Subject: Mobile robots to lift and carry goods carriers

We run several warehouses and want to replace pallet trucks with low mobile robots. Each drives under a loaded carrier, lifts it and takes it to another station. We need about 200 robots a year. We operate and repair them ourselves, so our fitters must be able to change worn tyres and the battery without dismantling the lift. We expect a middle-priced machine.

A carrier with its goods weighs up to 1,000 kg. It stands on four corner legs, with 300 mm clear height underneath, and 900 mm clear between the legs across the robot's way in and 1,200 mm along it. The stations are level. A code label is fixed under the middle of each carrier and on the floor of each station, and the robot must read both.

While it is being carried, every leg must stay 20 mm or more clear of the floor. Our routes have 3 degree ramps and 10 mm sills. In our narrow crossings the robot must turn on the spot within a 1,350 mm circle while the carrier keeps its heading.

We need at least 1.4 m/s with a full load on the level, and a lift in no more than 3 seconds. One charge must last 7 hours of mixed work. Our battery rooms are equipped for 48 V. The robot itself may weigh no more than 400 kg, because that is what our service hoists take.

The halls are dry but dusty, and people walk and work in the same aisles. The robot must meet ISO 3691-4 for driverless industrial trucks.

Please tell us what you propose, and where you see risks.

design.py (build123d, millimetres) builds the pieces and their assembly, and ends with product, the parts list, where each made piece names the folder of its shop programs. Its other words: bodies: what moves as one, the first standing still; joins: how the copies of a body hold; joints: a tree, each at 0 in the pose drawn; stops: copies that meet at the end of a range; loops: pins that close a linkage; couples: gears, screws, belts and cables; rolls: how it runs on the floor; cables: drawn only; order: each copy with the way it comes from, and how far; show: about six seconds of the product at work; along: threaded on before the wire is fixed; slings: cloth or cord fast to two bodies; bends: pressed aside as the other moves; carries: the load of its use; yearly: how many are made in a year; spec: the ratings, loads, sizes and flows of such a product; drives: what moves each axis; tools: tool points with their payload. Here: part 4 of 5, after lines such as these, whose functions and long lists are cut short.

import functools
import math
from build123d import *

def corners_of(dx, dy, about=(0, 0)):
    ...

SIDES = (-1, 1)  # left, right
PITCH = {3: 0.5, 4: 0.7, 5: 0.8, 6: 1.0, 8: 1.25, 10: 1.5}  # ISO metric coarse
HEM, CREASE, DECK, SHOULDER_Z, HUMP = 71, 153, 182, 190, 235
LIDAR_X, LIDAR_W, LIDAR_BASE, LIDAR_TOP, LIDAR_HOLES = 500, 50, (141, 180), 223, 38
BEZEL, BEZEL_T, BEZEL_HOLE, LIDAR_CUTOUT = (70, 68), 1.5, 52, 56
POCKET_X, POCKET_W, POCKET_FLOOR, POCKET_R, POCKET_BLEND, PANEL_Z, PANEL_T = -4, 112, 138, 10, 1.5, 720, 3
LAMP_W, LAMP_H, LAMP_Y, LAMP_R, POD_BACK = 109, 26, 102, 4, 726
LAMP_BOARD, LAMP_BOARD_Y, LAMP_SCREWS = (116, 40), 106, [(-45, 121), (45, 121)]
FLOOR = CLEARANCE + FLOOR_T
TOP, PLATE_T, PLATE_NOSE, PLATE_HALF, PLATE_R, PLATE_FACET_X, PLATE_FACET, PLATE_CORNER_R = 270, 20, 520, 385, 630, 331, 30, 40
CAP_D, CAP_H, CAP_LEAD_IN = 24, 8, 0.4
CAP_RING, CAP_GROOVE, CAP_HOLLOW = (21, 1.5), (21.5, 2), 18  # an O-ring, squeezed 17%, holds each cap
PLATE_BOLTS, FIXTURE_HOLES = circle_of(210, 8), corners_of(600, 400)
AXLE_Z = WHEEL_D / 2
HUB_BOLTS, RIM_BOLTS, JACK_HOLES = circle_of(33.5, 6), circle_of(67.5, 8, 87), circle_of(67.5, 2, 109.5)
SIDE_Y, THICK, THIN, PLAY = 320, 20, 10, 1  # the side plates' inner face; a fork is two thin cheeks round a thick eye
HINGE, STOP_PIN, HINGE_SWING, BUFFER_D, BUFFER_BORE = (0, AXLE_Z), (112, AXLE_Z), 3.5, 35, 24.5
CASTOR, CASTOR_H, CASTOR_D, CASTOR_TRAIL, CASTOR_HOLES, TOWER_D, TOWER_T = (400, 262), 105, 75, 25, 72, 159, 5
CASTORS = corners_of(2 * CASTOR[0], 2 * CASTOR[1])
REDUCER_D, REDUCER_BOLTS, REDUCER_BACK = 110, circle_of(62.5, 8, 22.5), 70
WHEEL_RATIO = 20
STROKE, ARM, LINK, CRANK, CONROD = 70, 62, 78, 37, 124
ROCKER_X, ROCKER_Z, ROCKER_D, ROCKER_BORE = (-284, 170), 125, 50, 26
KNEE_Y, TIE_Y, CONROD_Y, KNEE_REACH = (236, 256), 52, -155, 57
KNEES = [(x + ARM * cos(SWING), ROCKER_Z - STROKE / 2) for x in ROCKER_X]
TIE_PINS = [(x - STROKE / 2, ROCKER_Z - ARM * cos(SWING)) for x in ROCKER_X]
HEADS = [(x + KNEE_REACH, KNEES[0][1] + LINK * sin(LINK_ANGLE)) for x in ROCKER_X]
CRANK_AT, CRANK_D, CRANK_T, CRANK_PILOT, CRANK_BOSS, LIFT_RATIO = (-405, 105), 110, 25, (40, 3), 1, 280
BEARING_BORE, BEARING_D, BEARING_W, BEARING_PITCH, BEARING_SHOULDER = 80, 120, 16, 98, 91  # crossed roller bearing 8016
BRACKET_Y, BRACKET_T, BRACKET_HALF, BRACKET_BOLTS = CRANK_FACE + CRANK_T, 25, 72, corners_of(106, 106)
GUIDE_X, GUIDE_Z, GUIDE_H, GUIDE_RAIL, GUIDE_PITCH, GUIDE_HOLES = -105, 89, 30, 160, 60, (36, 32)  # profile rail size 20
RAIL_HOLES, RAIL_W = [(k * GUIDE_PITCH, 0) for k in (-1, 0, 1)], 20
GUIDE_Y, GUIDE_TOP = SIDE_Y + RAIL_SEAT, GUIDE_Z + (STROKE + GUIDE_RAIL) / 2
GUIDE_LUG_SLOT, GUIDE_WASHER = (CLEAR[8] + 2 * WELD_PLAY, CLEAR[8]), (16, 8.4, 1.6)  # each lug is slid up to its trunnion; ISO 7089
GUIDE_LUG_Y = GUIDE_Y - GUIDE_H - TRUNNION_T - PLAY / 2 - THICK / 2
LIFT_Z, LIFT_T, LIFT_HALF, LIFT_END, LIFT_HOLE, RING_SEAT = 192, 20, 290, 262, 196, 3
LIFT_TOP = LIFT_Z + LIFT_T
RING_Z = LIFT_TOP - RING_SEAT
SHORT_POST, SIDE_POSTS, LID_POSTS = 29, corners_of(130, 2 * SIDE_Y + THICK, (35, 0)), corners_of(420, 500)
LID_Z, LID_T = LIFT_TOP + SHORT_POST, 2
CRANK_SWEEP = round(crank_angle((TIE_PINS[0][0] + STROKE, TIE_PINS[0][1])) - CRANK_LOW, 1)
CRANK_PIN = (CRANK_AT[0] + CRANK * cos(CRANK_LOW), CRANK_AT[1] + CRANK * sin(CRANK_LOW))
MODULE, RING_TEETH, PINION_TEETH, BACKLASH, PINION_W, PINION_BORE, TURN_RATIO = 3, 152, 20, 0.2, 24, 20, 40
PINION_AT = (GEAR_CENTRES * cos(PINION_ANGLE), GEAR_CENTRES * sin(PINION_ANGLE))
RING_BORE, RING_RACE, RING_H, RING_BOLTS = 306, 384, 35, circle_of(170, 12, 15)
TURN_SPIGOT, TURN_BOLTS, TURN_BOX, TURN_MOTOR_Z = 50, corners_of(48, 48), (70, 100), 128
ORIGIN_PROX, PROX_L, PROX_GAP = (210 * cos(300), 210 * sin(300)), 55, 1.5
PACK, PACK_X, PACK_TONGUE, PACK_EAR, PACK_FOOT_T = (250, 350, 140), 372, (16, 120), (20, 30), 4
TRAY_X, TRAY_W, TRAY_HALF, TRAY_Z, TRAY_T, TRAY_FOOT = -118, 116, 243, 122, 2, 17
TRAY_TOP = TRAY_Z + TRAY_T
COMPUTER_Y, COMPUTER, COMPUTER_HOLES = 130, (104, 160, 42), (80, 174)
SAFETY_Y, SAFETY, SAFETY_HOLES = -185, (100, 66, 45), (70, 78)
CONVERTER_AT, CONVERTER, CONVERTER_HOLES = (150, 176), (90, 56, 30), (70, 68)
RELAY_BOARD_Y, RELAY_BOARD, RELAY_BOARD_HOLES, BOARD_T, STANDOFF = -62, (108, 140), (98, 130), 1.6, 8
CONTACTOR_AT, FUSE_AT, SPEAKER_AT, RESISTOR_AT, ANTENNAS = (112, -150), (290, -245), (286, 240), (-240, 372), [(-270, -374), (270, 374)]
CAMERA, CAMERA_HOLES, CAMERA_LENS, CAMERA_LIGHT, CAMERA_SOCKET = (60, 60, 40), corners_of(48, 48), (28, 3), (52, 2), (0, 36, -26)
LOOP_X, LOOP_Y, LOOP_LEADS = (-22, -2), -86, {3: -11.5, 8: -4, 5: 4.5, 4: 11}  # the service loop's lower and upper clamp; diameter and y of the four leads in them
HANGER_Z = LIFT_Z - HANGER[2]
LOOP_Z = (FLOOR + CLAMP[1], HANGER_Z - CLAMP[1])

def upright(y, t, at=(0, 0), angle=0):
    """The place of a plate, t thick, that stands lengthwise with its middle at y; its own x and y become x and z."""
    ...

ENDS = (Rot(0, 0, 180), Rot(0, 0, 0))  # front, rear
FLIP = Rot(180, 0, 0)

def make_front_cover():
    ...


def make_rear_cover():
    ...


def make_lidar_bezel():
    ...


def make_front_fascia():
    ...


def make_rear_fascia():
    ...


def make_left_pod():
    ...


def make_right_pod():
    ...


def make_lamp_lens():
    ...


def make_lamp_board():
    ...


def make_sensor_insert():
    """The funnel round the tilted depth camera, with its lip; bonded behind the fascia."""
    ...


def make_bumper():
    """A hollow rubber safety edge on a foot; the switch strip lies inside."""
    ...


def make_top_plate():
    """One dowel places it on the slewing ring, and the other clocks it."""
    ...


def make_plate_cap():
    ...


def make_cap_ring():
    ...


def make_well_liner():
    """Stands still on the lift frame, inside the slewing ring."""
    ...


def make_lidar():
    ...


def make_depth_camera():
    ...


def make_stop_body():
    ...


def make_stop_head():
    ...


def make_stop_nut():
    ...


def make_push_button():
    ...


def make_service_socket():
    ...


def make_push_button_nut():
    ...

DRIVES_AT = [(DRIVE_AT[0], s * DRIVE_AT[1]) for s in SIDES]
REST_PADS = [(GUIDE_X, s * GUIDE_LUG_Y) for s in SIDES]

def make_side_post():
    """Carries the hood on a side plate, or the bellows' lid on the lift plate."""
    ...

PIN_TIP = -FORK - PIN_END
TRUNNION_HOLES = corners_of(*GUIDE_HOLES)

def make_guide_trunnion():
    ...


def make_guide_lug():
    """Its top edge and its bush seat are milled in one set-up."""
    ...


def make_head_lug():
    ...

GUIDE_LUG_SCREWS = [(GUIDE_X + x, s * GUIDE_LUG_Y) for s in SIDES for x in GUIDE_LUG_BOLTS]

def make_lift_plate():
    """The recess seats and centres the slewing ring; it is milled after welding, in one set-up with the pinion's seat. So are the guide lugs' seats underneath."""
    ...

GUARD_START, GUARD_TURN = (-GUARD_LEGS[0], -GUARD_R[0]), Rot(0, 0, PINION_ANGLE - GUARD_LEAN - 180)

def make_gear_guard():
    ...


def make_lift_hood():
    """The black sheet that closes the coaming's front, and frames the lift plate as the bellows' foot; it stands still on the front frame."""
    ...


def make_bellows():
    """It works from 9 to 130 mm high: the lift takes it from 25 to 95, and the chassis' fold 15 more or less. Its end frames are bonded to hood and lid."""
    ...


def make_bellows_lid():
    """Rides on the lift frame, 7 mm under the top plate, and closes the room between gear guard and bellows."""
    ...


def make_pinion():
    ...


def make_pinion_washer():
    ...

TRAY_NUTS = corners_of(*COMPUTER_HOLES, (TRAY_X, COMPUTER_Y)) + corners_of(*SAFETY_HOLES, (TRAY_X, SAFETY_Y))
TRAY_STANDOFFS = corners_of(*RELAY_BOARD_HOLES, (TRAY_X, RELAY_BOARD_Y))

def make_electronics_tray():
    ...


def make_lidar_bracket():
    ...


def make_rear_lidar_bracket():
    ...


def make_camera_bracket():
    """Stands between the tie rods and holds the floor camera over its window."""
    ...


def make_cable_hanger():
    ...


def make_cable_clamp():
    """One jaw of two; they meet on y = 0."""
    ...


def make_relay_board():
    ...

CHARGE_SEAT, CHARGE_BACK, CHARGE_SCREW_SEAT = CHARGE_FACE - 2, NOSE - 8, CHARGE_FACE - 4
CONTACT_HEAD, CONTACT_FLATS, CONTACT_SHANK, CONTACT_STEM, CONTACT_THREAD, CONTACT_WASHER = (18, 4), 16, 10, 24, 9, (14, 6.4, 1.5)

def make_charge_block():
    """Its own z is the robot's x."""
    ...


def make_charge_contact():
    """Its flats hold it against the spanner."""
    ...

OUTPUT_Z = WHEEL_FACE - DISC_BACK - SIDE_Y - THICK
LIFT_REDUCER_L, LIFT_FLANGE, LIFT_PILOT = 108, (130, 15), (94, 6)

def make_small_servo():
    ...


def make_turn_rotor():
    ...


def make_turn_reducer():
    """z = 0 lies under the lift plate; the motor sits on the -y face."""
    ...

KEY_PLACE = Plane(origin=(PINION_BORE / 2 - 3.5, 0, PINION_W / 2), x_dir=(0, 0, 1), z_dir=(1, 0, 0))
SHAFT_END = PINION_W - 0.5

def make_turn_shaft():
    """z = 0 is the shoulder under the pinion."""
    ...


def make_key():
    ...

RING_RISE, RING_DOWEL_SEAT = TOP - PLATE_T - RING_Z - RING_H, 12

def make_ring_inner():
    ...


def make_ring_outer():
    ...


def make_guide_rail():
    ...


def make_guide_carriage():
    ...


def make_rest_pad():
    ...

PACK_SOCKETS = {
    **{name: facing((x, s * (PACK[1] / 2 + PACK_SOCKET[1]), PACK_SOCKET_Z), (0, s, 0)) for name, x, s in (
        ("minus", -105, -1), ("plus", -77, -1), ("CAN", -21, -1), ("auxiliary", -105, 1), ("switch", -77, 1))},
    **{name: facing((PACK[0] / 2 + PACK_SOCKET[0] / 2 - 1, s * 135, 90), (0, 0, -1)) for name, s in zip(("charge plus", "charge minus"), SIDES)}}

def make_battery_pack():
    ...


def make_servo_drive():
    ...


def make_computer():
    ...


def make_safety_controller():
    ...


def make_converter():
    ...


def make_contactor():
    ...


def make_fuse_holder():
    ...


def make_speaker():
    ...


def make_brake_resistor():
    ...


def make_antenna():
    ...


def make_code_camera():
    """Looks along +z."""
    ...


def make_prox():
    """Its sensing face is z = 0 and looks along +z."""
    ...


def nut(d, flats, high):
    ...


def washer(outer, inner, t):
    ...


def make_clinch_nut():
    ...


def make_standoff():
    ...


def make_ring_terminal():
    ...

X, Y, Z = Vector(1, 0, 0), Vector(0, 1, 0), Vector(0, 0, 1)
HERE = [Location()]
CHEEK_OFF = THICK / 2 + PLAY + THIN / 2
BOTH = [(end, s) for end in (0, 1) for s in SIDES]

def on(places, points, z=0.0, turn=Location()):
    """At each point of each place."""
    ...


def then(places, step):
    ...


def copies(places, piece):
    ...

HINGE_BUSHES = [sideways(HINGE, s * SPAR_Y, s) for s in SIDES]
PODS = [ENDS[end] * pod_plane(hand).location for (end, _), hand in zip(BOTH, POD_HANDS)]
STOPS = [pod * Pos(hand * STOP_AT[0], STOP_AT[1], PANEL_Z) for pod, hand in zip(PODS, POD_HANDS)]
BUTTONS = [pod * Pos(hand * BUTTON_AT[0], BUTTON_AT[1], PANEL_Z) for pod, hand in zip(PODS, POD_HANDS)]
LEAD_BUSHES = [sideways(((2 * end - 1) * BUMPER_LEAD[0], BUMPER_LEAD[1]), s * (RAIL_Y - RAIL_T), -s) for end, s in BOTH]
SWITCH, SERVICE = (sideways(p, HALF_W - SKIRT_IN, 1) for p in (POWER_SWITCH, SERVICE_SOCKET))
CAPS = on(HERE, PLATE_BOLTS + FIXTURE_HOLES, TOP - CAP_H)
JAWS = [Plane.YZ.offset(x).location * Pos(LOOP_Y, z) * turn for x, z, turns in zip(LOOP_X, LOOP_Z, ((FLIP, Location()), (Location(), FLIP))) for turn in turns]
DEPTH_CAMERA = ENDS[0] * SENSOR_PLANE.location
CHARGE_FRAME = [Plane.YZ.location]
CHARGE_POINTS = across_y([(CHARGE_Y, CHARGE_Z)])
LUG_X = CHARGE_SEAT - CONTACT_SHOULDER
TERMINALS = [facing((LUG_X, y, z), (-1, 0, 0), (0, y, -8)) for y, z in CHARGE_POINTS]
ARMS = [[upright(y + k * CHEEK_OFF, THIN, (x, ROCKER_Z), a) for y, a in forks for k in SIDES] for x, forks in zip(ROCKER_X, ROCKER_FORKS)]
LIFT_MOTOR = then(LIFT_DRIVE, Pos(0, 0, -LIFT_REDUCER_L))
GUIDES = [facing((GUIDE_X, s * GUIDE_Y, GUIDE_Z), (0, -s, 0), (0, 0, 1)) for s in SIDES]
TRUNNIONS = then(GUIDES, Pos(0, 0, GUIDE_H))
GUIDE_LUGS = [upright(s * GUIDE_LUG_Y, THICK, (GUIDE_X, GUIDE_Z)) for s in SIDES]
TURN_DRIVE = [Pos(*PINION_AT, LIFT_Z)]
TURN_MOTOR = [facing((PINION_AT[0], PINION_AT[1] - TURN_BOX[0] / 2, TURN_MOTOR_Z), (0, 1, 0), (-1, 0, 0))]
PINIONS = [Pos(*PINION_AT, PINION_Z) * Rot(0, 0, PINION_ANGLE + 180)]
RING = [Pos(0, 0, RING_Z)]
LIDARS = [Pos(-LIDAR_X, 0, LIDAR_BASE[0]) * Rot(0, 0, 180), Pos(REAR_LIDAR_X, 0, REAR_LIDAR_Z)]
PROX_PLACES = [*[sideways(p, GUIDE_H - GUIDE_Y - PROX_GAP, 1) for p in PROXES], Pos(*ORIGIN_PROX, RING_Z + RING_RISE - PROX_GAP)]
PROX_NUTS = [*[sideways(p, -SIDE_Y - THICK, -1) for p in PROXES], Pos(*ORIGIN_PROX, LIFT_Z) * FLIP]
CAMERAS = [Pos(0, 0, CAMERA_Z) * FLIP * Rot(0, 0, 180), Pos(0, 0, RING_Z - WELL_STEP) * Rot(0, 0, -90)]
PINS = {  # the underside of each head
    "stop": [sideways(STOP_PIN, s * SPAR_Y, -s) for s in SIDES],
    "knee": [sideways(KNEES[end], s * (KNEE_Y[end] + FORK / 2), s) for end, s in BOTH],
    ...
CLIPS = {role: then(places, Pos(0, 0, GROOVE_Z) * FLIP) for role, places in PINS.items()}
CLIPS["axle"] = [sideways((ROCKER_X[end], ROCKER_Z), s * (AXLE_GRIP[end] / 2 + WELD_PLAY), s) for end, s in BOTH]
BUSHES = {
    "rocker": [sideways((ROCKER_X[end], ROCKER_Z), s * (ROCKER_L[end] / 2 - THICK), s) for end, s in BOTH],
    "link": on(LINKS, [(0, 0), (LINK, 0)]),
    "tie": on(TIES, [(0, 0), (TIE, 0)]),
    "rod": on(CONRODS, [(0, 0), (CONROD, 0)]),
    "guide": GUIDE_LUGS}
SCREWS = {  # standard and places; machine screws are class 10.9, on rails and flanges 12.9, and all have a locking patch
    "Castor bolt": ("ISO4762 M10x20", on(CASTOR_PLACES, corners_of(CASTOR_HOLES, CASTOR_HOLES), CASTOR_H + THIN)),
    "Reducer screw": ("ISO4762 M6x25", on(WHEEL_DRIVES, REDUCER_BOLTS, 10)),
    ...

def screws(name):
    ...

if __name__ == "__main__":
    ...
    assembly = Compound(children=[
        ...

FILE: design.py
        *copies(then(GUIDES, Pos(STROKE / 2, 0, 0)), make_guide_rail()),  # Guide rail
        *copies(GUIDES, make_guide_carriage()),  # Guide carriage
        *copies(TRUNNIONS, make_guide_trunnion()),  # Guide trunnion
        *copies(GUIDE_LUGS, make_guide_lug()),  # Guide lug
        *copies(on(HERE, GUIDE_LUG_SCREWS, LIFT_TOP), washer(*GUIDE_WASHER)),  # Guide lug washer
        *copies(on(HERE, REST_PADS, FLOOR), make_rest_pad()),  # Rest pad
        Pos(0, 0, LIFT_Z) * make_lift_plate(),  # Lift plate-1
        *copies([upright(s * KNEE_Y[end] + k * CHEEK_OFF, THIN, HEADS[end]) for end, s in BOTH for k in SIDES], make_head_lug()),  # Head lug
        Pos(0, 0, LIFT_TOP) * GUARD_TURN * make_gear_guard(),  # Gear guard-1
        *copies(on(HERE, LID_POSTS, LIFT_TOP), make_side_post()),  # Lid post
        HERE[0] * make_lift_hood(),  # Lift hood-1
        HERE[0] * make_bellows(),  # Bellows-1
        Pos(0, 0, LID_Z) * make_bellows_lid(),  # Bellows lid-1
        RING[0] * make_ring_inner(),  # Slewing ring inner-1
        RING[0] * make_ring_outer(),  # Slewing ring outer-1
        TURN_MOTOR[0] * make_small_servo(),  # Turn motor-1
        TURN_MOTOR[0] * make_turn_rotor(),  # Turn rotor-1
        TURN_DRIVE[0] * make_turn_reducer(),  # Turn reducer-1
        PINIONS[0] * make_turn_shaft(),  # Turn shaft-1
        PINIONS[0] * KEY_PLACE.location * make_key(),  # Key-1
        PINIONS[0] * make_pinion(),  # Pinion-1
        PINIONS[0] * Pos(0, 0, PINION_W) * make_pinion_washer(),  # Pinion washer-1
        RING[0] * make_well_liner(),  # Well liner-1
        Pos(0, 0, TOP - PLATE_T) * make_top_plate(),  # Top plate-1
        *copies(CAPS, make_plate_cap()),  # Plate cap
        *copies(then(CAPS, Pos(0, 0, CAP_H / 2)), make_cap_ring()),  # Cap ring
        Pos(PACK_X, 0, FLOOR) * make_battery_pack(),  # Battery pack-1
        SWITCH * make_push_button(),  # Power switch-1
        SWITCH * make_push_button_nut(),  # Power switch nut-1
        SERVICE * make_service_socket(),  # Service socket-1
        SERVICE * make_push_button_nut(),  # Service socket nut-1
        Pos(*FUSE_AT, FLOOR) * make_fuse_holder(),  # Main fuse-1
        Pos(*CONTACTOR_AT, FLOOR) * make_contactor(),  # Contactor-1
        *copies(on(HERE, DRIVES_AT, FLOOR), make_servo_drive()),  # Servo drive
        Pos(*RESISTOR_AT, FLOOR) * make_brake_resistor(),  # Brake resistor-1
        Pos(*SPEAKER_AT, FLOOR) * make_speaker(),  # Speaker-1
        *copies(on(HERE, ANTENNAS, FLOOR), make_antenna()),  # Antenna
        HERE[0] * make_electronics_tray(),  # Electronics tray-1
        *copies(on(HERE, TRAY_NUTS, TRAY_Z, FLIP), make_clinch_nut()),  # Clinch nut
        *copies(on(HERE, TRAY_STANDOFFS, TRAY_Z), make_standoff()),  # Standoff
        Pos(0, 0, HANGER_Z) * make_cable_hanger(),  # Cable hanger-1
        *copies(JAWS, make_cable_clamp()),  # Cable clamp
        Pos(TRAY_X, COMPUTER_Y, TRAY_TOP) * make_computer(),  # Computer-1
        Pos(TRAY_X, SAFETY_Y, TRAY_TOP) * make_safety_controller(),  # Safety controller-1
        Pos(*CONVERTER_AT, FLOOR) * make_converter(),  # Converter-1
        Pos(TRAY_X, RELAY_BOARD_Y, TRAY_Z + STANDOFF) * make_relay_board(),  # Relay board-1
        HERE[0] * make_camera_bracket(),  # Camera bracket-1
        *copies(CAMERAS, make_code_camera()),  # Code camera
        *copies(PROX_PLACES, make_prox()),  # Position sensor
        *copies(PROX_NUTS, nut(8, 13, 4)),  # Sensor nut
        HERE[0] * make_lidar_bracket(),  # Lidar bracket-1
        HERE[0] * make_rear_lidar_bracket(),  # Rear lidar bracket-1
        *copies(LIDARS, make_lidar()),  # Lidar
        CHARGE_FRAME[0] * make_charge_block(),  # Charge block-1
        *copies(on(CHARGE_FRAME, CHARGE_POINTS, CHARGE_SEAT), make_charge_contact()),  # Charge contact
        *copies(TERMINALS, make_ring_terminal()),  # Ring terminal
        *copies(on(CHARGE_FRAME, CHARGE_POINTS, LUG_X - 1, FLIP), washer(*CONTACT_WASHER)),  # Contact washer
        *copies(on(CHARGE_FRAME, CHARGE_POINTS, LUG_X - 1 - CONTACT_WASHER[2], FLIP), nut(6, 10, 5.2)),  # Contact nut
        *copies(ENDS, make_bumper()),  # Bumper
        ENDS[0] * make_front_fascia(),  # Front fascia-1
        ENDS[1] * make_rear_fascia(),  # Rear fascia-1
        *copies(PODS[::3], make_left_pod()),  # Left pod
        *copies(PODS[1:3], make_right_pod()),  # Right pod
        *copies(PODS, make_lamp_lens()),  # Lamp lens
        *copies(then(PODS, Pos(0, LAMP_BOARD_Y, POD_BACK - BOARD_T)), make_lamp_board()),  # Lamp board
        *copies(STOPS, make_stop_body()),  # Stop button
        *copies(STOPS, make_stop_head()),  # Stop button head
        *copies(STOPS, make_stop_nut()),  # Stop button nut
        *copies(BUTTONS, make_push_button()),  # Push button
        *copies(BUTTONS, make_push_button_nut()),  # Push button nut
        DEPTH_CAMERA * make_sensor_insert(),  # Sensor insert-1
        DEPTH_CAMERA * make_depth_camera(),  # Depth camera-1
        ENDS[0] * make_front_cover(),  # Front cover-1
        ENDS[1] * make_rear_cover(),  # Rear cover-1
        Pos(-LIDAR_X, 0, DECK - BEZEL_T) * make_lidar_bezel(),  # Lidar bezel-1
        *screws("Castor bolt"),  # Castor bolt
        *screws("Reducer screw"),  # Reducer screw
        *screws("Hub screw"),  # Hub screw
        *screws("Rim screw"),  # Rim screw
        *screws("Trim screw"),  # Trim screw
        *screws("Rail screw"),  # Rail screw
        *screws("Trunnion screw"),  # Trunnion screw
        *screws("Guide lug screw"),  # Guide lug screw
        *screws("Lift reducer bolt"),  # Lift reducer bolt
        *screws("Crank bolt"),  # Crank bolt
        *screws("Bracket bolt"),  # Bracket bolt
        *screws("Ring bolt"),  # Ring bolt
        *screws("Turn drive screw"),  # Turn drive screw
        *screws("Pinion screw"),  # Pinion screw
        *screws("Plate bolt"),  # Plate bolt
        *screws("Liner screw"),  # Liner screw
        *screws("Up camera screw"),  # Up camera screw
        *screws("Floor camera screw"),  # Floor camera screw
        *screws("Hood screw"),  # Hood screw
        *screws("Lid screw"),  # Lid screw
        *screws("Front unit screw"),  # Front unit screw
        *screws("Rear unit screw"),  # Rear unit screw
        *screws("Converter screw"),  # Converter screw
        *screws("Tray screw"),  # Tray screw
        *screws("Tray unit screw"),  # Tray unit screw
        *screws("Board screw"),  # Board screw
        *screws("Pack screw"),  # Pack screw
        *screws("Guard screw"),  # Guard screw
        *screws("Hanger screw"),  # Hanger screw
        *screws("Clamp screw"),  # Clamp screw
        *screws("Lidar screw"),  # Lidar screw
        *screws("Lidar foot screw"),  # Lidar foot screw
        *screws("Rear lidar foot screw"),  # Rear lidar foot screw
        *screws("Charge block screw"),  # Charge block screw
        *screws("Lamp screw"),  # Lamp screw
        *screws("Sensor screw"),  # Sensor screw
        *screws("Fascia screw"),  # Fascia screw
        *screws("Side screw"),  # Side screw
        *screws("Deck screw"),  # Deck screw
    ])


# ======== The product ========


def named(piece, *numbers):
    return [f"{piece}-{n}" for n in numbers]


def span(piece, first, last):
    return named(piece, *range(first, last + 1))


def share(name, k=0, of=1):
    """The k-th of so many equal shares of a set of screws."""
    count = len(SCREWS[name][1]) // of
    return span(name, k * count + 1, (k + 1) * count)


def by_role(piece, table):
    firsts = [1 + sum(len(v) for v in list(table.values())[:k]) for k in range(len(table))]
    return {role: span(piece, n, n + len(table[role]) - 1) for role, n in zip(table, firsts)}


PIN, CLIP, BUSH = by_role("Pivot pin", PINS), by_role("Circlip", CLIPS), by_role("Bush", BUSHES)
SIDE_NAMES, END_NAMES = ("left", "right"), ("front", "rear")
CORNER_NAMES = [f"{end} {side}" for end in END_NAMES for side in SIDE_NAMES]
ARM_NAMES = [span("Rocker arm", 1, len(ARMS[0])), span("Rocker arm", len(ARMS[0]) + 1, len(ARMS[0] + ARMS[1]))]
TUBES, PODS_NAMED = ["Front rocker tube-1", "Rear rocker tube-1"], ["Left pod-1", "Right pod-1", "Right pod-2", "Left pod-2"]
FLOORS, SKIRTS, FASCIAS, COVERS = (["Front " + p + "-1", "Rear " + p + "-1"] for p in ("floor", "skirt", "fascia", "cover"))
WALLS = [named("Side plate", 1, 2), named("Rear spar", 1, 2)]


def pair(piece, end):
    return named(piece, 2 * end + 1, 2 * end + 2)


def pinned(role, k=slice(None)):
    return PIN[role][k] + CLIP[role][k]


def made(name, material, finish, **more):
    return {name: {"folder": name.lower().replace(" ", "_"), "material": material, "finish": finish, **more}}


def unit(sold_as, material, finish, parts):
    """A bought unit: each of its parts with its grams and, if it has any, its threads."""
    return {name: {"bought": sold_as, "material": material, "finish": finish, "grams": grams, **({"threads": rest[0]} if rest else {})} for name, (grams, *rest) in parts.items()}


def threads(d, points, z0, z1, male=False, pitch=None):
    return [{"male": male, "d": d, "pitch": pitch or PITCH[d], "from": [x, y, z0], "to": [x, y, z1]} for x, y in points]


S355, S235, CRMO, ALU = "structural steel S355", "mild steel S235", "alloy steel 42CrMo4", "aluminium 6061-T6"
DARK, BLACK, WHITE, GREY, ZINC = "#4b4b4d paint", "#151515 paint", "#eef1f0 paint", "#a3a3a3 paint", "zinc steel"
ORIGIN, LINED = [(0, 0)], "mild steel strip with sintered bronze and PTFE lining"
WHEEL_GEARMOTOR = "servo gearmotor 48 V 750 W 3000 rpm with 24 V spring brake 5 N m and safe sine-cosine encoder on two sockets, planetary reducer 20:1, flange output on taper rollers"
LIFT_GEARMOTOR = "servo gearmotor 48 V 750 W 3000 rpm with 24 V spring brake 5 N m and absolute encoder, planetary reducer 280:1, 650 N m, 1000 at peak, splined output shaft ISO 14 8 x 32 x 38"
TURN_GEARMOTOR = "servo gearmotor 48 V 400 W 3000 rpm with 24 V spring brake 1.3 N m and absolute encoder, right-angle reducer 40:1"
STOP_BUTTON = "emergency stop button 22 mm, short body, 31 mm head, twist release, 2 NC, 24 V 3 A"

pieces = {}

for entry in [
        *[made(n, S355, DARK) for n in ("Front floor", "Rear floor", "Side plate", "Rear spar", "Front rib", "Rear rib", "Tower top", "Castor tower")],
        *[made(n, S235, DARK) for n in ("Front skirt", "Rear skirt", "Bumper rail", "Cover tab", "Deck post", "Hood post", "Side post", "Fascia post", "Pod prop")],
        *[made(n, S355, BLACK) for n in ("Front rocker tube", "Rear rocker tube", "Rocker arm", "Lift plate", "Head lug")],
        *[made(n, S355, ZINC) for n in ("Lift bracket", "Bearing cap", "Upper link", "Tie rod", "Connecting rod", "Guide lug")],
        *[made(n, CRMO, "blackened steel") for n in ("Pivot pin", "Crank", "Crank hub", "Guide trunnion", "Pinion")],
        *[made(n, "hardened shaft steel", "blackened steel") for n in ("Front axle", "Rear axle")],
        made("Gear guard", S235, BLACK), made("Lift hood", S235, BLACK), made("Crank guard", "steel DC01", BLACK), made("Well liner", "steel DC01", "#2c2c2c paint"),
        made("Lid post", S235, BLACK, folder="side_post"), made("Bellows lid", "steel DC01", BLACK),
        *[made(n, S235, ZINC) for n in ("Pinion washer", "Cable hanger", "Lidar bracket", "Rear lidar bracket", "Camera bracket")], made("Cable clamp", "acetal (POM)", "black plastic"),
        made("Electronics tray", "aluminium 5052-H32", "aluminium"), made("Top plate", ALU, GREY), made("Plate cap", "acetal (POM)", "#a3a3a3 plastic"),
        made("Wheel disc", ALU, "#a9a9a9 paint"), made("Wheel rim", "cast iron", "cast iron"),
        made("Wheel tread", "TPU", "#fdc822 rubber"),  # polyurethane of 93 Shore A
        made("Stop buffer", "rubber NBR", "black rubber"), made("Cable sleeve", "rubber NBR", "black rubber", folder="stop_buffer"),
        made("Front cover", "ABS", WHITE), made("Rear cover", "ABS", WHITE), made("Lidar bezel", "ABS", WHITE),
        *[made(n, "ABS", "#555557 paint") for n in ("Front fascia", "Rear fascia")],
        *[made(n, "ABS", "#555557 plastic") for n in ("Left pod", "Right pod", "Sensor insert")],
        made("Arch trim", "ABS", "#353535 plastic"), made("Charge block", "PA12", "#353535 plastic"),
        made("Lamp lens", "PC", "#50ff45 plastic"), made("Charge contact", "copper", "copper"),
        made("Lamp board", "FR4", "green plastic"), made("Relay board", "FR4", "green plastic"),
        unit(WHEEL_GEARMOTOR, "steel", "black paint", {"Wheel motor": (2700,)}),
        unit(WHEEL_GEARMOTOR, "steel", "steel", {"Wheel rotor": (1100,), "Wheel reducer": (4600,), "Wheel flange": (2400, threads(6, HUB_BOLTS, OUTPUT_Z, OUTPUT_Z - 16))}),
        unit(LIFT_GEARMOTOR, "steel", "black paint", {"Lift motor": (2700,)}),
        unit(LIFT_GEARMOTOR, "steel", "steel", {"Lift rotor": (1150,), "Lift reducer": (8200, threads(10, BRACKET_BOLTS, 0, -LIFT_FLANGE[1])), "Lift shaft": (1300,)}),
        unit("sealed crossed roller bearing 80 x 120 x 16, 30 kN dynamic, 42 kN static", "bearing steel", "ground steel", {"Crank bearing inner": (310,), "Crank bearing outer": (390,)}),
        unit("box bellows of polyurethane-coated fabric, 568 x 624, six folds, 9 to 130 high, with end frames", "fabric", "#151515 fabric", {"Bellows": (350,)}),
        unit(TURN_GEARMOTOR, "steel", "black paint", {"Turn motor": (1350,)}),
        unit(TURN_GEARMOTOR, "steel", "steel", {"Turn rotor": (450,), "Turn reducer": (2200, threads(6, TURN_BOLTS, 0, -15)), "Turn shaft": (650, threads(6, ORIGIN, SHAFT_END, SHAFT_END - 16))}),
        unit("sealed four-point ball slewing ring 306 x 462 x 41, outer gear module 3, 152 teeth, with centring diameter and two dowel holes", CRMO, "blackened steel",
             {"Slewing ring inner": (11400,), "Slewing ring outer": (11600, threads(10, PLATE_BOLTS, RING_RISE + RING_H, RING_RISE + RING_H - 22))}),
        unit("twin-wheel swivel castor for vehicles, 75 mm polyurethane, 105 high, 400 kg", "steel", ZINC,
             {"Castor plate": (900, threads(10, corners_of(CASTOR_HOLES, CASTOR_HOLES), CASTOR_H, CASTOR_H - 10)), "Castor fork": (800,)}),
        unit("twin-wheel swivel castor for vehicles, 75 mm polyurethane, 105 high, 400 kg", "steel", "#c8501e plastic", {"Castor wheels": (1100,)}),
        unit("profile rail and carriage 20, tapped from below, 160 long, 27.8 kN and 270 N m static", "bearing steel", "ground steel",
             {"Guide rail": (355, threads(6, RAIL_HOLES, 0, 12)), "Guide carriage": (300, threads(5, TRUNNION_HOLES, GUIDE_H, GUIDE_H - 6))}),
        unit("wrapped composite bush 25 x 28 x 20", LINED, "tin-plated steel", {"Bush": (19,)}),
        unit("wrapped composite flanged bush 110 x 115 x 22.5, flange 130", LINED, "tin-plated steel", {"Hinge bush": (225,)}),
        unit("conical spring washer DIN 6796 for M6", "spring steel", "tin-plated steel", {"Contact washer": (1.4,)}),
        unit("shaft circlip DIN 471 25 x 1.2, groove 23.9 x 1.3", "spring steel", "blackened spring steel", {"Circlip": (1.8,)}),
        unit("parallel key DIN6885 A 6 x 6 x 20, steel C45", "steel C45", "steel", {"Key": (5.3,)}),
        unit("rubber buffer 20 x 30 with M6 stud", "rubber", "black rubber", {"Rest pad": (18, threads(6, ORIGIN, 0, -9, True))}),
        unit("slotted screw plug M8, 14 mm head", "stainless steel 304", "stainless steel", {"Wheel plug": (6, threads(8, ORIGIN, 0, -8, True))}),
        unit("lithium iron phosphate battery pack 48 V 50 Ah with BMS protection, thermistors, main and charge switches, auxiliary socket fused 10 A",
             "steel", "#26456e paint", {"Battery pack": (26000,)}),
        unit("fuse holder with bolt-down fuse 80 A 58 V", "PBT", "black plastic", {"Main fuse": (90,)}),
        unit("contactor 48 V 100 A with precharge and mirror contact, coil 24 V 4 W", "PBT", "grey plastic", {"Contactor": (380,)}),
        unit("twin-axis servo drive 48 V, 2 x 20 A, 2 x 60 A peak, CAN, two-channel inputs for quick stop and for safe torque off with safe brake control, wheel brake release, chopper 60 A", "aluminium", "#2f5d9a paint", {"Servo drive": (750,)}),
        unit("braking resistor 1 ohm 100 W, 2.5 kJ a pulse, aluminium clad", "aluminium", "aluminium", {"Brake resistor": (190,)}),
        unit("DC-DC converter 48 V to 24 V 10 A, fused input", "aluminium", "aluminium", {"Converter": (320,)}),
        unit("programmable safety controller 24 V 8 W, PL d: two sine-cosine encoder inputs with speed and ramp monitor, 16 pulse-tested inputs, 10 safe outputs 2 A, 8 field-choice outputs", "pa6", "#e8c410 plastic", {"Safety controller": (420,)}),
        unit("navigation computer 24 V 30 W with inertial sensor, Wi-Fi, CAN, Ethernet, USB and digital I/O", "aluminium", "black paint", {"Computer": (1100,)}),
        unit("loudspeaker 42 mm, 8 ohm 3 W, on a flange", "ABS", "black plastic", {"Speaker": (60,)}),
        unit("Wi-Fi antenna 2.4 and 5 GHz with M6 stud", "ABS", "black plastic", {"Antenna": (30, threads(6, ORIGIN, 0, -8, True))}),
        unit("code reading camera 24 V 4 W with ring light, reading distance 100 mm", "aluminium", "black paint", {"Code camera": (210, threads(4, CAMERA_HOLES, 0, -10))}),
        unit("inductive proximity sensor M8 x 1, 24 V PNP, 2 mm", "stainless steel 304", "stainless steel", {"Position sensor": (18, threads(8, ORIGIN, 0, -PROX_L, True, 1))}),
        unit("2D safety lidar 270 degrees, 24 V 3 W, Ethernet, 16 protective field sets to 3 m chosen by eight inputs, two self-testing outputs", "aluminium", "#2e2e2e plastic", {"Lidar": (170, threads(4, corners_of(LIDAR_HOLES, LIDAR_HOLES), 0, 8))}),
        unit("depth camera USB 5 V 2.5 W", "aluminium", "#5c5c5e plastic", {"Depth camera": (110,)}),
        unit("rubber safety edge 19 x 19, each half with two chains of opening contacts, 24 V, made to length", "rubber EPDM", "#4f4f4f rubber", {"Bumper": (330,)}),
        unit(STOP_BUTTON, "pa6", "black plastic", {"Stop button": (22, threads(22, ORIGIN, 0, -13, True, 1.5)), "Stop button nut": (4, threads(22, ORIGIN, -PANEL_T, -PANEL_T - 6, False, 1.5))}),
        unit(STOP_BUTTON, "pa6", "#f5333a plastic", {"Stop button head": (9,)}),
        *[unit(f"panel push button 16 mm, {action}, flush, 24 V 3 A", "aluminium", "#505052 paint",
               {name: (14, threads(16, ORIGIN, 0, -14, True, 1)), f"{name} nut": (3, threads(16, ORIGIN, -PANEL_T, -PANEL_T - 3, False, 1))})
          for name, action in (("Push button", "momentary"), ("Power switch", "latching"))],
        unit("panel socket 16 mm, two poles, 24 V 10 A", "aluminium", "#505052 paint",
             {"Service socket": (12, threads(16, ORIGIN, 0, -14, True, 1)), "Service socket nut": (3, threads(16, ORIGIN, -PANEL_T, -PANEL_T - 3, False, 1))}),
        unit("hardened dowel pin 8 m6 x 20, steel, ISO 8734", "hardened steel, 60 HRC", "ground steel", {"Dowel": (7.9,)}),
        unit("rubber grommet strip 10 x 3, cut to 270", "rubber", "black rubber", {"Rib grommet": (10,)}),
        unit("rubber cable bush for a 6 mm hole", "rubber", "black rubber", {"Lead bush": (0.2,)}),
        unit("insulated cable lug for an M6 stud and 6 mm2, 48 A", "copper", "tin-plated copper", {"Ring terminal": (2,)}),
        {n: {"bought": b} for n, b in (("Cap ring", "ORING {}x{}".format(*CAP_RING)), ("Clinch nut", "CLINCH M4"), ("Standoff", "STANDOFF M3x8"),
                                       ("Sensor nut", "ISO4035 M8x1"), ("Contact nut", "ISO4032 M6"), ("Guide lug washer", "ISO7089 M8"))},
        {n: {"bought": size} for n, (size, _) in SCREWS.items()}]:
    pieces.update(entry)
pieces["Charge contact"]["threads"] = threads(6, ORIGIN, CONTACT_THREAD - CONTACT_STEM, -CONTACT_STEM, True)
pieces["Lift plate"]["threads"] = threads(8, [ORIGIN_PROX], 0, LIFT_T, pitch=1)
pieces["Hub screw"]["finish"] = "blackened steel"
for name in ("Rim screw", "Side screw", "Deck screw"):
    pieces[name]["finish"] = ZINC
pieces["Circlip"]["flexible"] = True


def weldment(end):
    """A frame's pieces in the order in which they are tacked on to its floor."""
    return [FLOORS[end], *pair("Castor tower", end), *WALLS[end], f"{END_NAMES[end].title()} rib-1", *pair("Tower top", end), *pair("Pod prop", end), *pair("Deck post", end),
            *([] if end else pair("Hood post", 0) + span("Side post", 1, 4)), *pair("Fascia post", end), f"Bumper rail-{end + 1}", SKIRTS[end], *pair("Cover tab", end)]


def fascia_set(end):
    return [FASCIAS[end], *PODS_NAMED[2 * end:2 * end + 2], *share("Lamp screw", end, 2),
            *[c for p in ("Lamp lens", "Lamp board", "Stop button", "Stop button head", "Stop button nut", "Push button", "Push button nut") for c in pair(p, end)]]


bodies = {
    "front frame": weldment(0),
    "rear frame": [*weldment(1), *fascia_set(1), *pair("Castor plate", 1), *share("Castor bolt", 1, 2),
                   *named("Hinge bush", 1, 2), *pinned("stop"), *named("Stop buffer", 1, 2), *pair("Cable sleeve", 1), "Rear axle-1", *CLIP["axle"][2:],
                   "Battery pack-1", *share("Pack screw"), "Power switch-1", "Power switch nut-1", "Service socket-1", "Service socket nut-1",
                   "Main fuse-1", "Contactor-1", "Converter-1", "Speaker-1", "Antenna-2", *share("Rear unit screw"), *share("Converter screw"),
                   "Charge block-1", *[c for p in ("Charge contact", "Ring terminal", "Contact washer", "Contact nut") for c in pair(p, 0)], *share("Charge block screw"),
                   "Lidar-2", "Rear lidar bracket-1", *share("Lidar screw", 1, 2), *share("Rear lidar foot screw"),
                   "Bumper-2", *pair("Lead bush", 1), "Rear cover-1", *share("Fascia screw", 1, 2), *share("Side screw", 1, 2), *share("Deck screw", 1, 2)],
    "crank": ["Crank-1", "Crank hub-1", "Crank bearing inner-1", "Lift shaft-1", *share("Crank bolt"), *pinned("crank")],
    "lift rotor": ["Lift rotor-1"],
    "connecting rod": ["Connecting rod-1", *BUSH["rod"]],
    "lift frame": ["Lift plate-1", *span("Head lug", 1, 8), *pinned("head"), *named("Guide lug", 1, 2), *BUSH["guide"], *share("Guide lug screw"), *span("Guide lug washer", 1, 4), "Gear guard-1",
                   "Slewing ring inner-1", *share("Ring bolt"), "Turn motor-1", "Turn reducer-1", *share("Turn drive screw"), "Well liner-1", *share("Liner screw"),
                   "Code camera-2", *share("Up camera screw"), "Position sensor-3", "Sensor nut-3", *span("Lid post", 1, 4), "Bellows lid-1", "Bellows-1", *share("Lid screw"),
                   "Cable hanger-1", *share("Hanger screw"), *pair("Cable clamp", 1), *share("Clamp screw", 1, 2)],
    "top plate": ["Top plate-1", "Slewing ring outer-1", *pair("Dowel", 1), *share("Plate bolt"), *span("Plate cap", 1, 12), *span("Cap ring", 1, 12)],
    "pinion": ["Pinion-1", "Turn shaft-1", "Key-1", "Pinion washer-1", "Pinion screw-1"],
    "turn rotor": ["Turn rotor-1"]}
for k, side in enumerate(SIDE_NAMES):
    bodies[f"{side} wheel"] = [*[f"Wheel {p}-{k + 1}" for p in ("flange", "disc", "rim", "tread")], *pair("Wheel plug", k), *share("Hub screw", k, 2), *share("Rim screw", k, 2)]
    bodies[f"{side} rotor"] = [f"Wheel rotor-{k + 1}"]
    bodies[f"{side} tie rod"] = [f"Tie rod-{k + 1}", *BUSH["tie"][2 * k:2 * k + 2]]
    bodies[f"{side} carriage"] = [f"Guide carriage-{k + 1}", f"Guide trunnion-{k + 1}", *share("Trunnion screw", k, 2)]
    two = slice(2 * k, 2 * k + 2)
    bodies[f"{END_NAMES[k]} rocker"] = [TUBES[k], *ARM_NAMES[k], *BUSH["rocker"][two], *pinned("knee", two), *pinned("tie", two), *([] if k else pinned("rod"))]
for k, corner in enumerate(CORNER_NAMES):
    bodies[f"{corner} link"] = [f"Upper link-{k + 1}", *BUSH["link"][2 * k:2 * k + 2]]
    bodies[f"{corner} fork"], bodies[f"{corner} castor"] = [f"Castor fork-{k + 1}"], [f"Castor wheels-{k + 1}"]

joins = [  # welds are MIG fillets; glue is a structural acrylic, and under bumpers and bellows their own adhesive foot
    *[[c, FLOORS[end], "weld"] for end in (0, 1) for c in weldment(end)[1:] if not c.startswith(("Tower top", "Pod prop", "Cover tab", "Side post"))],
    *[[f"Side post-{k + 1}", WALLS[0][k % 2], "weld"] for k in range(4)],
    *[[f"Tower top-{k + 1}", other, "weld"] for k in range(4) for other in (f"Castor tower-{k + 1}", f"Pod prop-{k + 1}", WALLS[k // 2][k % 2])],
    *[[f"{END_NAMES[end].title()} rib-1", wall, "weld"] for end in (0, 1) for wall in WALLS[end]],
    *[[c, SKIRTS[end], "weld"] for end in (0, 1) for c in [*pair("Cover tab", end), f"Bumper rail-{end + 1}"]],
    *[[arm, TUBES[end], "weld"] for end in (0, 1) for arm in ARM_NAMES[end]],
    *[[c, "Lift plate-1", "weld"] for c in [*span("Head lug", 1, 8), "Gear guard-1", *span("Lid post", 1, 4)]],
    *[[bush, seats[k * len(seats) // len(BUSH[role])], "press"] for role, seats in (
        ("rocker", TUBES), ("link", span("Upper link", 1, 4)), ("tie", named("Tie rod", 1, 2)),
        ("rod", ["Connecting rod-1"]), ("guide", named("Guide lug", 1, 2))) for k, bush in enumerate(BUSH[role])],
    *[[f"Hinge bush-{k}", f"Rear spar-{k}", "press"] for k in (1, 2)],
    [PIN["crank"][0], "Crank-1", "press"],
    *[[f"{piece}-{k}", pin, "press"] for k, pin in enumerate(PIN["stop"], 1) for piece in ("Rear spar", "Stop buffer")],
    *[[c, seat, "press"] for k, seat in enumerate(("Front floor-1", "Slewing ring outer-1")) for c in pair("Dowel", k)],
    *[[f"Cap ring-{k}", other, "press"] for k in range(1, 13) for other in (f"Plate cap-{k}", "Top plate-1")],
    *[[f"Cable sleeve-{k}", wall, "press"] for k, wall in enumerate(WALLS[0] + WALLS[1], 1)],
    *[[c, "Front rib-1", "press"] for c in named("Rib grommet", 1, 2)],
    *[[f"Lead bush-{k + 1}", f"Bumper rail-{k // 2 + 1}", "press"] for k in range(4)],
    *[[c, "Electronics tray-1", "press"] for c in span("Clinch nut", 1, 8) + span("Standoff", 1, 4)],
    *[[f"Wheel tread-{k}", f"Wheel rim-{k}", "overmould"] for k in (1, 2)],
    *[[f"Bumper-{k}", f"Bumper rail-{k}", "glue"] for k in (1, 2)],
    ["Sensor insert-1", FASCIAS[0], "glue"], ["Bellows-1", "Lift hood-1", "glue"], ["Bellows-1", "Bellows lid-1", "glue"],
    *[[pod, other, "glue"] for k, pod in enumerate(PODS_NAMED) for other in (FASCIAS[k // 2], f"Lamp lens-{k + 1}")],
    ["Lidar bezel-1", "Front cover-1", "glue"]]


def across(name, base, body, point, y, **more):
    """A hinge whose axis runs across the robot."""
    return {"name": name, "type": "hinge", "on": base, "moves": body, "at": [point[0], y, point[1]], "axis": [0, -1, 0], **more}


def vertical(name, kind, base, body, at, **more):
    return {"name": name, "type": kind, "on": base, "moves": body, "at": list(at), "axis": [0, 0, 1], **more}


def loop(a, b, point, y):
    return {"between": [a, b], "at": [point[0], y, point[1]], "axis": [0, 1, 0]}


FRAMES = ("front frame", "rear frame")
LEVEL = {"chassis hinge": 0}  # nothing has to move first: the lift works at any fold, and a flat floor keeps the hinge straight
joints = [
    *[across(f"{side} wheel", FRAMES[0], f"{side} wheel", (0, AXLE_Z), s * (SIDE_Y + THICK + 14)) for side, s in zip(SIDE_NAMES, SIDES)],
    across("crank", FRAMES[0], "crank", CRANK_AT, BRACKET_Y + BEARING_W / 2, range=[0, CRANK_SWEEP], after=LEVEL),
    vertical("lift", "slide", FRAMES[0], "left carriage", (GUIDE_X, 10 - GUIDE_Y, GUIDE_Z)),
    across("lift pitch", "left carriage", "lift frame", (GUIDE_X, GUIDE_Z), -GUIDE_LUG_Y),
    vertical("plate turn", "hinge", "lift frame", "top plate", (0, 0, RING_Z + 21)),
    across("chassis hinge", FRAMES[0], FRAMES[1], HINGE, 0, range=[-HINGE_SWING, HINGE_SWING], holds_by="load"),  # the floor under the rear castors sets and holds it
    vertical("right guide", "slide", FRAMES[0], "right carriage", (GUIDE_X, GUIDE_Y - 10, GUIDE_Z)),
    across("crank pin", "crank", "connecting rod", CRANK_PIN, CONROD_Y),
    *[across(f"{end} rocker", frame, f"{end} rocker", (x, ROCKER_Z), 0) for end, frame, x in zip(END_NAMES, FRAMES, ROCKER_X)],
    *[across(f"{corner} knee", f"{END_NAMES[end]} rocker", f"{corner} link", KNEES[end], s * KNEE_Y[end]) for corner, (end, s) in zip(CORNER_NAMES, BOTH)],
    *[across(f"{side} tie pin", "front rocker", f"{side} tie rod", TIE_PINS[0], s * TIE_Y) for side, s in zip(SIDE_NAMES, SIDES)],
    vertical("pinion", "hinge", "lift frame", "pinion", (*PINION_AT, LIFT_Z - 30)),
    *[across(f"{side} rotor", FRAMES[0], f"{side} rotor", (0, AXLE_Z), s * (SIDE_Y + THICK - REDUCER_BACK - 50)) for side, s in zip(SIDE_NAMES, SIDES)],
    across("lift rotor", FRAMES[0], "lift rotor", CRANK_AT, LIFT_MOTOR[0].position.Y + 50),
    across("turn rotor", "lift frame", "turn rotor", (PINION_AT[0], TURN_MOTOR_Z), TURN_MOTOR[0].position.Y - 40),
    *[vertical(f"{corner} swivel", "hinge", FRAMES[k // 2], f"{corner} fork", (*CASTORS[k], CASTOR_H - 16)) for k, corner in enumerate(CORNER_NAMES)],
    *[across(f"{corner} castor", f"{corner} fork", f"{corner} castor", (x + CASTOR_TRAIL, CASTOR_D / 2), y) for corner, (x, y) in zip(CORNER_NAMES, CASTORS)]]
loops = [
    *[loop(f"{corner} link", "lift frame", HEADS[end], s * KNEE_Y[end]) for corner, (end, s) in zip(CORNER_NAMES, BOTH)],
    *[loop(f"{side} tie rod", "rear rocker", TIE_PINS[1], s * TIE_Y) for side, s in zip(SIDE_NAMES, SIDES)],
    loop("connecting rod", "front rocker", TIE_PINS[0], CONROD_Y),
    loop("right carriage", "lift frame", (GUIDE_X, GUIDE_Z), GUIDE_LUG_Y)]
couples = [
    *[{"follows": f"{side} rotor", "drive": f"{side} wheel", "ratio": WHEEL_RATIO, "between": [f"Wheel rotor-{k}", f"Wheel flange-{k}"], "unit": True} for k, side in enumerate(SIDE_NAMES, 1)],
    {"follows": "lift rotor", "drive": "crank", "ratio": LIFT_RATIO, "between": ["Lift rotor-1", "Lift shaft-1"], "unit": True},
    {"follows": "pinion", "drive": "plate turn", "ratio": -RING_TEETH / PINION_TEETH, "between": ["Pinion-1", "Slewing ring outer-1"]},
    {"follows": "turn rotor", "drive": "pinion", "ratio": TURN_RATIO, "between": ["Turn rotor-1", "Turn shaft-1"], "unit": True}]

# 750 W gives 2.39 N m, 7.2 at peak; 400 W gives 1.27 N m, 3.8 at peak.
# Wheel: 2.39 x 20 x 0.92, at 3070 rpm for 1.6 m/s. Laden on 3 degrees each needs 44 N m, and the brakes hold three times the pull of that slope.
# Hinge: the frames fold about the wheels' axis, so each stands on its own castors and the wheels, which keep over 40% of any load.
#   The foot or crest of a 3 degree ramp folds it by 3 degrees, and a 10 mm sill under the wheels by 2.9; the covers' seam would close at 5.
# Lift: 2.39 x 280 x 0.85 = 569 N m at the crank, which lifts 37 mm a radian at most; with the friction of the pins a kN takes 40 N m.
#   The connecting rod's 11.4 kN act 44 mm from the crank's bearing: with that 502 N m of tilt it bears 21.6 kN, half its static rating, for 4 million lifts.
#   The reducer's shaft floats in the hub's spline, and has no tilt; the flanks bear 95 MPa.
#   A stop at 1.5 m/s2 with the plate turning puts 2 kN on a guide carriage, or 75 N m about its rail.
# Turn: 1.27 x 304 x 0.83; the servo drive limits the peak to twice that, for the key's sake.
CRANK_SPEED = round(3000 * 6 / LIFT_RATIO)
LIFT_SECONDS = round(CRANK_SWEEP / CRANK_SPEED, 1)
drives = [
    *[{"joint": f"{side} wheel", "by": [f"Wheel motor-{k}", f"Wheel rotor-{k}"], "rated": 44, "peak": 132, "speed": 920, "brake": True} for k, side in enumerate(SIDE_NAMES, 1)],
    {"joint": "crank", "by": ["Lift motor-1", "Lift rotor-1"], "rated": 569, "peak": 1000, "speed": CRANK_SPEED, "brake": True},
    {"joint": "plate turn", "by": ["Turn motor-1", "Turn rotor-1"], "rated": 320, "peak": 640, "speed": 59, "brake": True}]


def put(names, way=Z, travel=250):
    return {"put": [names] if isinstance(names, str) else list(names), "from": [round(v, 4) for v in way], "travel": travel}


def axis_of(place):
    return Plane(place).z_dir


def along(names, places, travel, sign=1):
    """Pieces that go in along their own axes, one step for each direction."""
    steps = {}
    for name, place in zip(names, places):
        steps.setdefault(tuple(round(v, 4) + 0.0 for v in axis_of(place) * sign), []).append(name)
    return [put(group, way, travel) for way, group in steps.items()]


def drive_in(name, k=0, of=1, spare=3):
    names, (size, places) = share(name, k, of), SCREWS[name]
    return along(names, places[k * len(names):], float(size.split("x")[1]) + spare)


def pin_up(role, k=slice(None)):
    return along(PIN[role][k], PINS[role][k], 2 - PIN_TIP) + along(CLIP[role][k], CLIPS[role][k], 5)


def bush_in(role, k=slice(None)):
    return along(BUSH[role][k], BUSHES[role][k], THICK + 1)


def aside(name, first, steps):
    return {"group": name, "steps": [{"put": [first] if isinstance(first, str) else first}, *steps]}


def frame_steps(end):
    outward = X * (2 * end - 1)
    return [put(c, outward if c.startswith(("Bumper rail", "Front skirt", "Rear skirt")) else Z, 300) for c in weldment(end)[1:]]


def castor_steps(end):
    return [*[put([f"Castor {p}-{n}" for p in ("plate", "fork", "wheels")], -Z, 110) for n in (2 * end + 1, 2 * end + 2)], *drive_in("Castor bolt", end, 2)]


def bushed(name, bar, role, k):
    return aside(name, bar, bush_in(role, slice(2 * k, 2 * k + 2)))


def rocker_steps(end):
    forks = sorted(zip(ARM_NAMES[end], ARMS[end]), key=lambda arm: abs(arm[1].position.Y))
    two = slice(2 * end, 2 * end + 2)
    steps = [put(name, Y * math.copysign(1, place.position.Y), 320) for name, place in forks] + bush_in("rocker", two)
    for k in (2 * end, 2 * end + 1):
        steps += [bushed(f"link {k + 1}", f"Upper link-{k + 1}", "link", k), put(f"@link {k + 1}", X, 70)]
    return steps + pin_up("knee", two)


def axle_steps(end):
    two = slice(2 * end, 2 * end + 2)
    pins = [{"put": [pin], "path": [[0, round(axis_of(place).Y) * (2 - PIN_TIP), 0], [shift, 0, 0], [0, 0, 200]]}
            for pin, place, shift in zip(PIN["tie"][two], PINS["tie"][two], (-16, -16) if end else (90, -16))]  # down past the rocker tube
    return [put(f"{END_NAMES[end].title()} axle-1", Y, 760), *along(CLIP["axle"][two], CLIPS["axle"][two], 5), *pins, *along(CLIP["tie"][two], CLIPS["tie"][two], 5)]


def hinge_steps(k):
    """The wheel's gearmotor goes in through side plate and spar, as the hinge's pin."""
    n, out, one = k + 1, Y * SIDES[k], slice(k, k + 1)
    pin, clip = pin_up("stop", one)
    return [put([f"Wheel {p}-{n}" for p in ("reducer", "motor", "rotor", "flange")], out, 320), *drive_in("Reducer screw", k, 2), pin, put(f"Stop buffer-{n}", out, 28), clip]


def wheel_steps(k):
    n, out = k + 1, Y * SIDES[k]
    return [put(f"Arch trim-{n}", out, 80), *drive_in("Trim screw", k, 2),
            aside(f"wheel {n}", f"Wheel rim-{n}", [{"put": [f"Wheel tread-{n}"], "in_place": "poured"}, put(f"Wheel disc-{n}", out, 20),
                                                   *drive_in("Rim screw", k, 2), put(pair("Wheel plug", k), out, 14)]),
            put(f"@wheel {n}", out, 60), *drive_in("Hub screw", k, 2)]


def fascia_steps(end):
    outward, steps = X * (2 * end - 1), []
    for k in (2 * end, 2 * end + 1):
        n, out = k + 1, axis_of(PODS[k])
        steps += [put(PODS_NAMED[k], -out, 40), put(f"Lamp lens-{n}", out, 15), put(f"Lamp board-{n}", -out, 15), *drive_in("Lamp screw", k, 4),
                  put([f"Stop button-{n}", f"Stop button head-{n}"], out, 55), put(f"Stop button nut-{n}", -out, 30), put(f"Push button-{n}", out, 50), put(f"Push button nut-{n}", -out, 26)]
    if not end:
        steps += [put("Sensor insert-1", -outward, 45), put("Depth camera-1", -axis_of(DEPTH_CAMERA), 35), *drive_in("Sensor screw")]
    return [aside(f"fascia {end + 1}", FASCIAS[end], steps), put(f"@fascia {end + 1}", outward, 130), *drive_in("Fascia screw", end, 2)]


def lidar_steps(end, bracket, feet):
    return [aside(f"lidar {end + 1}", bracket, [put(f"Lidar-{end + 1}", Z, 20), *drive_in("Lidar screw", end, 2)]), put(f"@lidar {end + 1}"), *drive_in(feet)]


# The loop's leads are laid in the upper clamp on the bench. The lower clamp is shut on them, and opened again, through the well, with the liner out.
# A jig holds the tie rods, links and rear frame at their pins' height until they are pinned; it is left out
# Service: converter, main fuse, rear lidar and behind it the battery lie under the rear cover and fascia, which come off with the plate down.
#   The front cover comes off with the plate raised, and bares the lift drive. Hood, bellows and lid come off as one, after the top plate.
#   For the tray and the servo drives under it the lift frame comes off too: four screws and four pins.
#   For a crane, with the plate down, three eye bolts DIN 580 M10 (230 kg each) take the place of the liner's screws in the well:
#   each collar lies on the liner's flat floor, and 15.5 mm of its 17 mm shank hold in the steel lift plate.
order = [
    {"put": [FLOORS[0]]}, *frame_steps(0), put(named("Dowel", 1, 2), Z, 25), put(named("Rib grommet", 1, 2), X, 15), *castor_steps(0),
    put(named("Rest pad", 1, 2), Z, 15),
    *[step for k, s in enumerate(SIDES) for step in (
        put([f"Guide rail-{k + 1}", f"Guide carriage-{k + 1}"], Y * -s, 30), *drive_in("Rail screw", k, 2), put(f"Guide trunnion-{k + 1}", Y * -s, 30), *drive_in("Trunnion screw", k, 2, 45),
        aside(f"guide lug {k + 1}", f"Guide lug-{k + 1}", bush_in("guide", slice(k, k + 1))), put(f"@guide lug {k + 1}", Y * -s, 30),
        bushed(f"tie {k + 1}", f"Tie rod-{k + 1}", "tie", k), put(f"@tie {k + 1}", X, 420))],
    {"put": named("Position sensor", 1, 2), "path": [[0, -50, 0], [0, 0, 150]]}, put(named("Sensor nut", 1, 2), -Y, 12), put(pair("Cable sleeve", 0), Y, 25),
    aside("lift drive", "Lift bracket-1", [
        put(["Crank bearing outer-1", "Crank bearing inner-1"], -Y, 20), put("Crank hub-1", Y, 30),
        aside("crank", "Crank-1", along(PIN["crank"], PINS["crank"], 55)), put("@crank", -Y, 10), *drive_in("Crank bolt"),
        put([f"Lift {p}-1" for p in ("reducer", "motor", "rotor", "shaft")], Y, 30), put("Bearing cap-1", -Y, 60), *drive_in("Lift reducer bolt"),
        bushed("rod", "Connecting rod-1", "rod", 0), put("@rod", -Y, 30), *along(CLIP["crank"], CLIPS["crank"], 5),
        aside("front rocker", TUBES[0], rocker_steps(0)), {"put": ["@front rocker"], "path": [[50, 0, 0], [0, 0, 120]]}, *pin_up("rod")]),
    put("@lift drive"), *drive_in("Bracket bolt"), *axle_steps(0), put("Crank guard-1", Z, 140), *drive_in("Guard screw"),
    aside("rear frame", FLOORS[1], [*frame_steps(1), *along(named("Hinge bush", 1, 2), HINGE_BUSHES, THICK + 1), put(pair("Cable sleeve", 1), Y, 25), *castor_steps(1)]),
    put("@rear frame", X, 230), *hinge_steps(0), *hinge_steps(1),
    put(["Converter-1", "Main fuse-1", "Speaker-1"]), *drive_in("Converter screw"),
    aside("rear rocker", TUBES[1], rocker_steps(1)), put("@rear rocker"), *axle_steps(1), put("Contactor-1"), *drive_in("Rear unit screw"),
    *wheel_steps(0), *wheel_steps(1),
    aside("floor camera", "Camera bracket-1", [put("Code camera-1", Z, 20), *drive_in("Floor camera screw")]), put("@floor camera"),
    put([*named("Servo drive", 1, 2), "Brake resistor-1", *named("Antenna", 1, 2)]), *drive_in("Front unit screw"),
    put(["Power switch-1", "Service socket-1"], Y, 30), put(["Power switch nut-1", "Service socket nut-1"], -Y, 26),
    aside("tray", "Electronics tray-1", [put(span("Clinch nut", 1, 8) + span("Standoff", 1, 4), -Z, 12)]), put("@tray"), *drive_in("Tray screw"),
    put(["Computer-1", "Safety controller-1", "Relay board-1"], Z, 80), *drive_in("Tray unit screw"), *drive_in("Board screw"),
    put("Charge block-1", X, 20), *drive_in("Charge block screw"), put(pair("Charge contact", 0), X, 30),
    *[put(pair(p, 0), -X, 14) for p in ("Ring terminal", "Contact washer", "Contact nut")],
    aside("lift frame", "Lift plate-1", [
        put(span("Head lug", 1, 8), -Z, 60), put("Gear guard-1", Z, 50), put(span("Lid post", 1, 4), Z, 40),
        put([f"Turn {p}-1" for p in ("reducer", "motor", "rotor", "shaft")], -Z, 70), *drive_in("Turn drive screw"),
        put(["Slewing ring inner-1", "Slewing ring outer-1"], Z, 60), *drive_in("Ring bolt"), put(pair("Dowel", 1), Z, 15),
        put("Key-1", axis_of(PINIONS[0] * KEY_PLACE.location), 5), put("Pinion-1", Z, 40), put("Pinion washer-1", Z, 10), *drive_in("Pinion screw"),
        put("Position sensor-3", -Z, 25), put("Sensor nut-3", -Z, 40),
        aside("hanger", "Cable hanger-1", [*[put(jaw, -Z, 15) for jaw in pair("Cable clamp", 1)], *drive_in("Clamp screw", 1, 2)]), put("@hanger", -Z, 20), *drive_in("Hanger screw")]),
    put("@lift frame"), put(span("Guide lug washer", 1, 4), Z, 10), *drive_in("Guide lug screw"), *pin_up("head"),
    *[{"put": [jaw], "path": [[0, 0, 70], [0, 24, 0], [0, 0, 160]]} for jaw in pair("Cable clamp", 0)], *drive_in("Clamp screw", 0, 2),
    aside("liner", "Well liner-1", [put("Code camera-2", -Z, 20), *drive_in("Up camera screw")]), put("@liner", Z, 100), *drive_in("Liner screw"),
    aside("bellows", "Lift hood-1", [put("Bellows-1", Z, 30), put("Bellows lid-1", Z, 10)]), put("@bellows", Z, 80), *drive_in("Hood screw"), *drive_in("Lid screw"),
    *lidar_steps(0, "Lidar bracket-1", "Lidar foot screw"),
    *along(span("Lead bush", 1, 4), LEAD_BUSHES, 6), put("Bumper-1", -X, 230), put("Bumper-2", X, 230),
    *fascia_steps(0), put(COVERS[0]), put("Lidar bezel-1", Z, 50), *drive_in("Side screw", 0, 2), *drive_in("Deck screw", 0, 2),
    {"put": ["Battery pack-1"], "path": [[18, 0, 0], [0, 0, 36], [330, 0, 0]]}, *drive_in("Pack screw"), *lidar_steps(1, "Rear lidar bracket-1", "Rear lidar foot screw"),
    put("Top plate-1", Z, 50), *drive_in("Plate bolt"),
    *[step for k in range(1, 13) for step in (aside(f"cap {k}", f"Plate cap-{k}", [put(f"Cap ring-{k}", -Z, 6)]), put(f"@cap {k}", Z, 12))],
    *fascia_steps(1), put(COVERS[1], X, 620), *drive_in("Side screw", 1, 2), *drive_in("Deck screw", 1, 2)]


# ======== Cables ========


def spot(place, x=0.0, y=0.0, z=0.0):
    return (place * Pos(x, y, z)).position


def at_pack(name):
    return Vector(PACK_X, 0, FLOOR) + PACK_SOCKETS[name].position


def at_clamp(k, d):
    """Where a lead of the service loop lies in the lower clamp (0) or the upper (1)."""
    return Vector(LOOP_X[k], LOOP_Y + LOOP_LEADS[d], LOOP_Z[k])
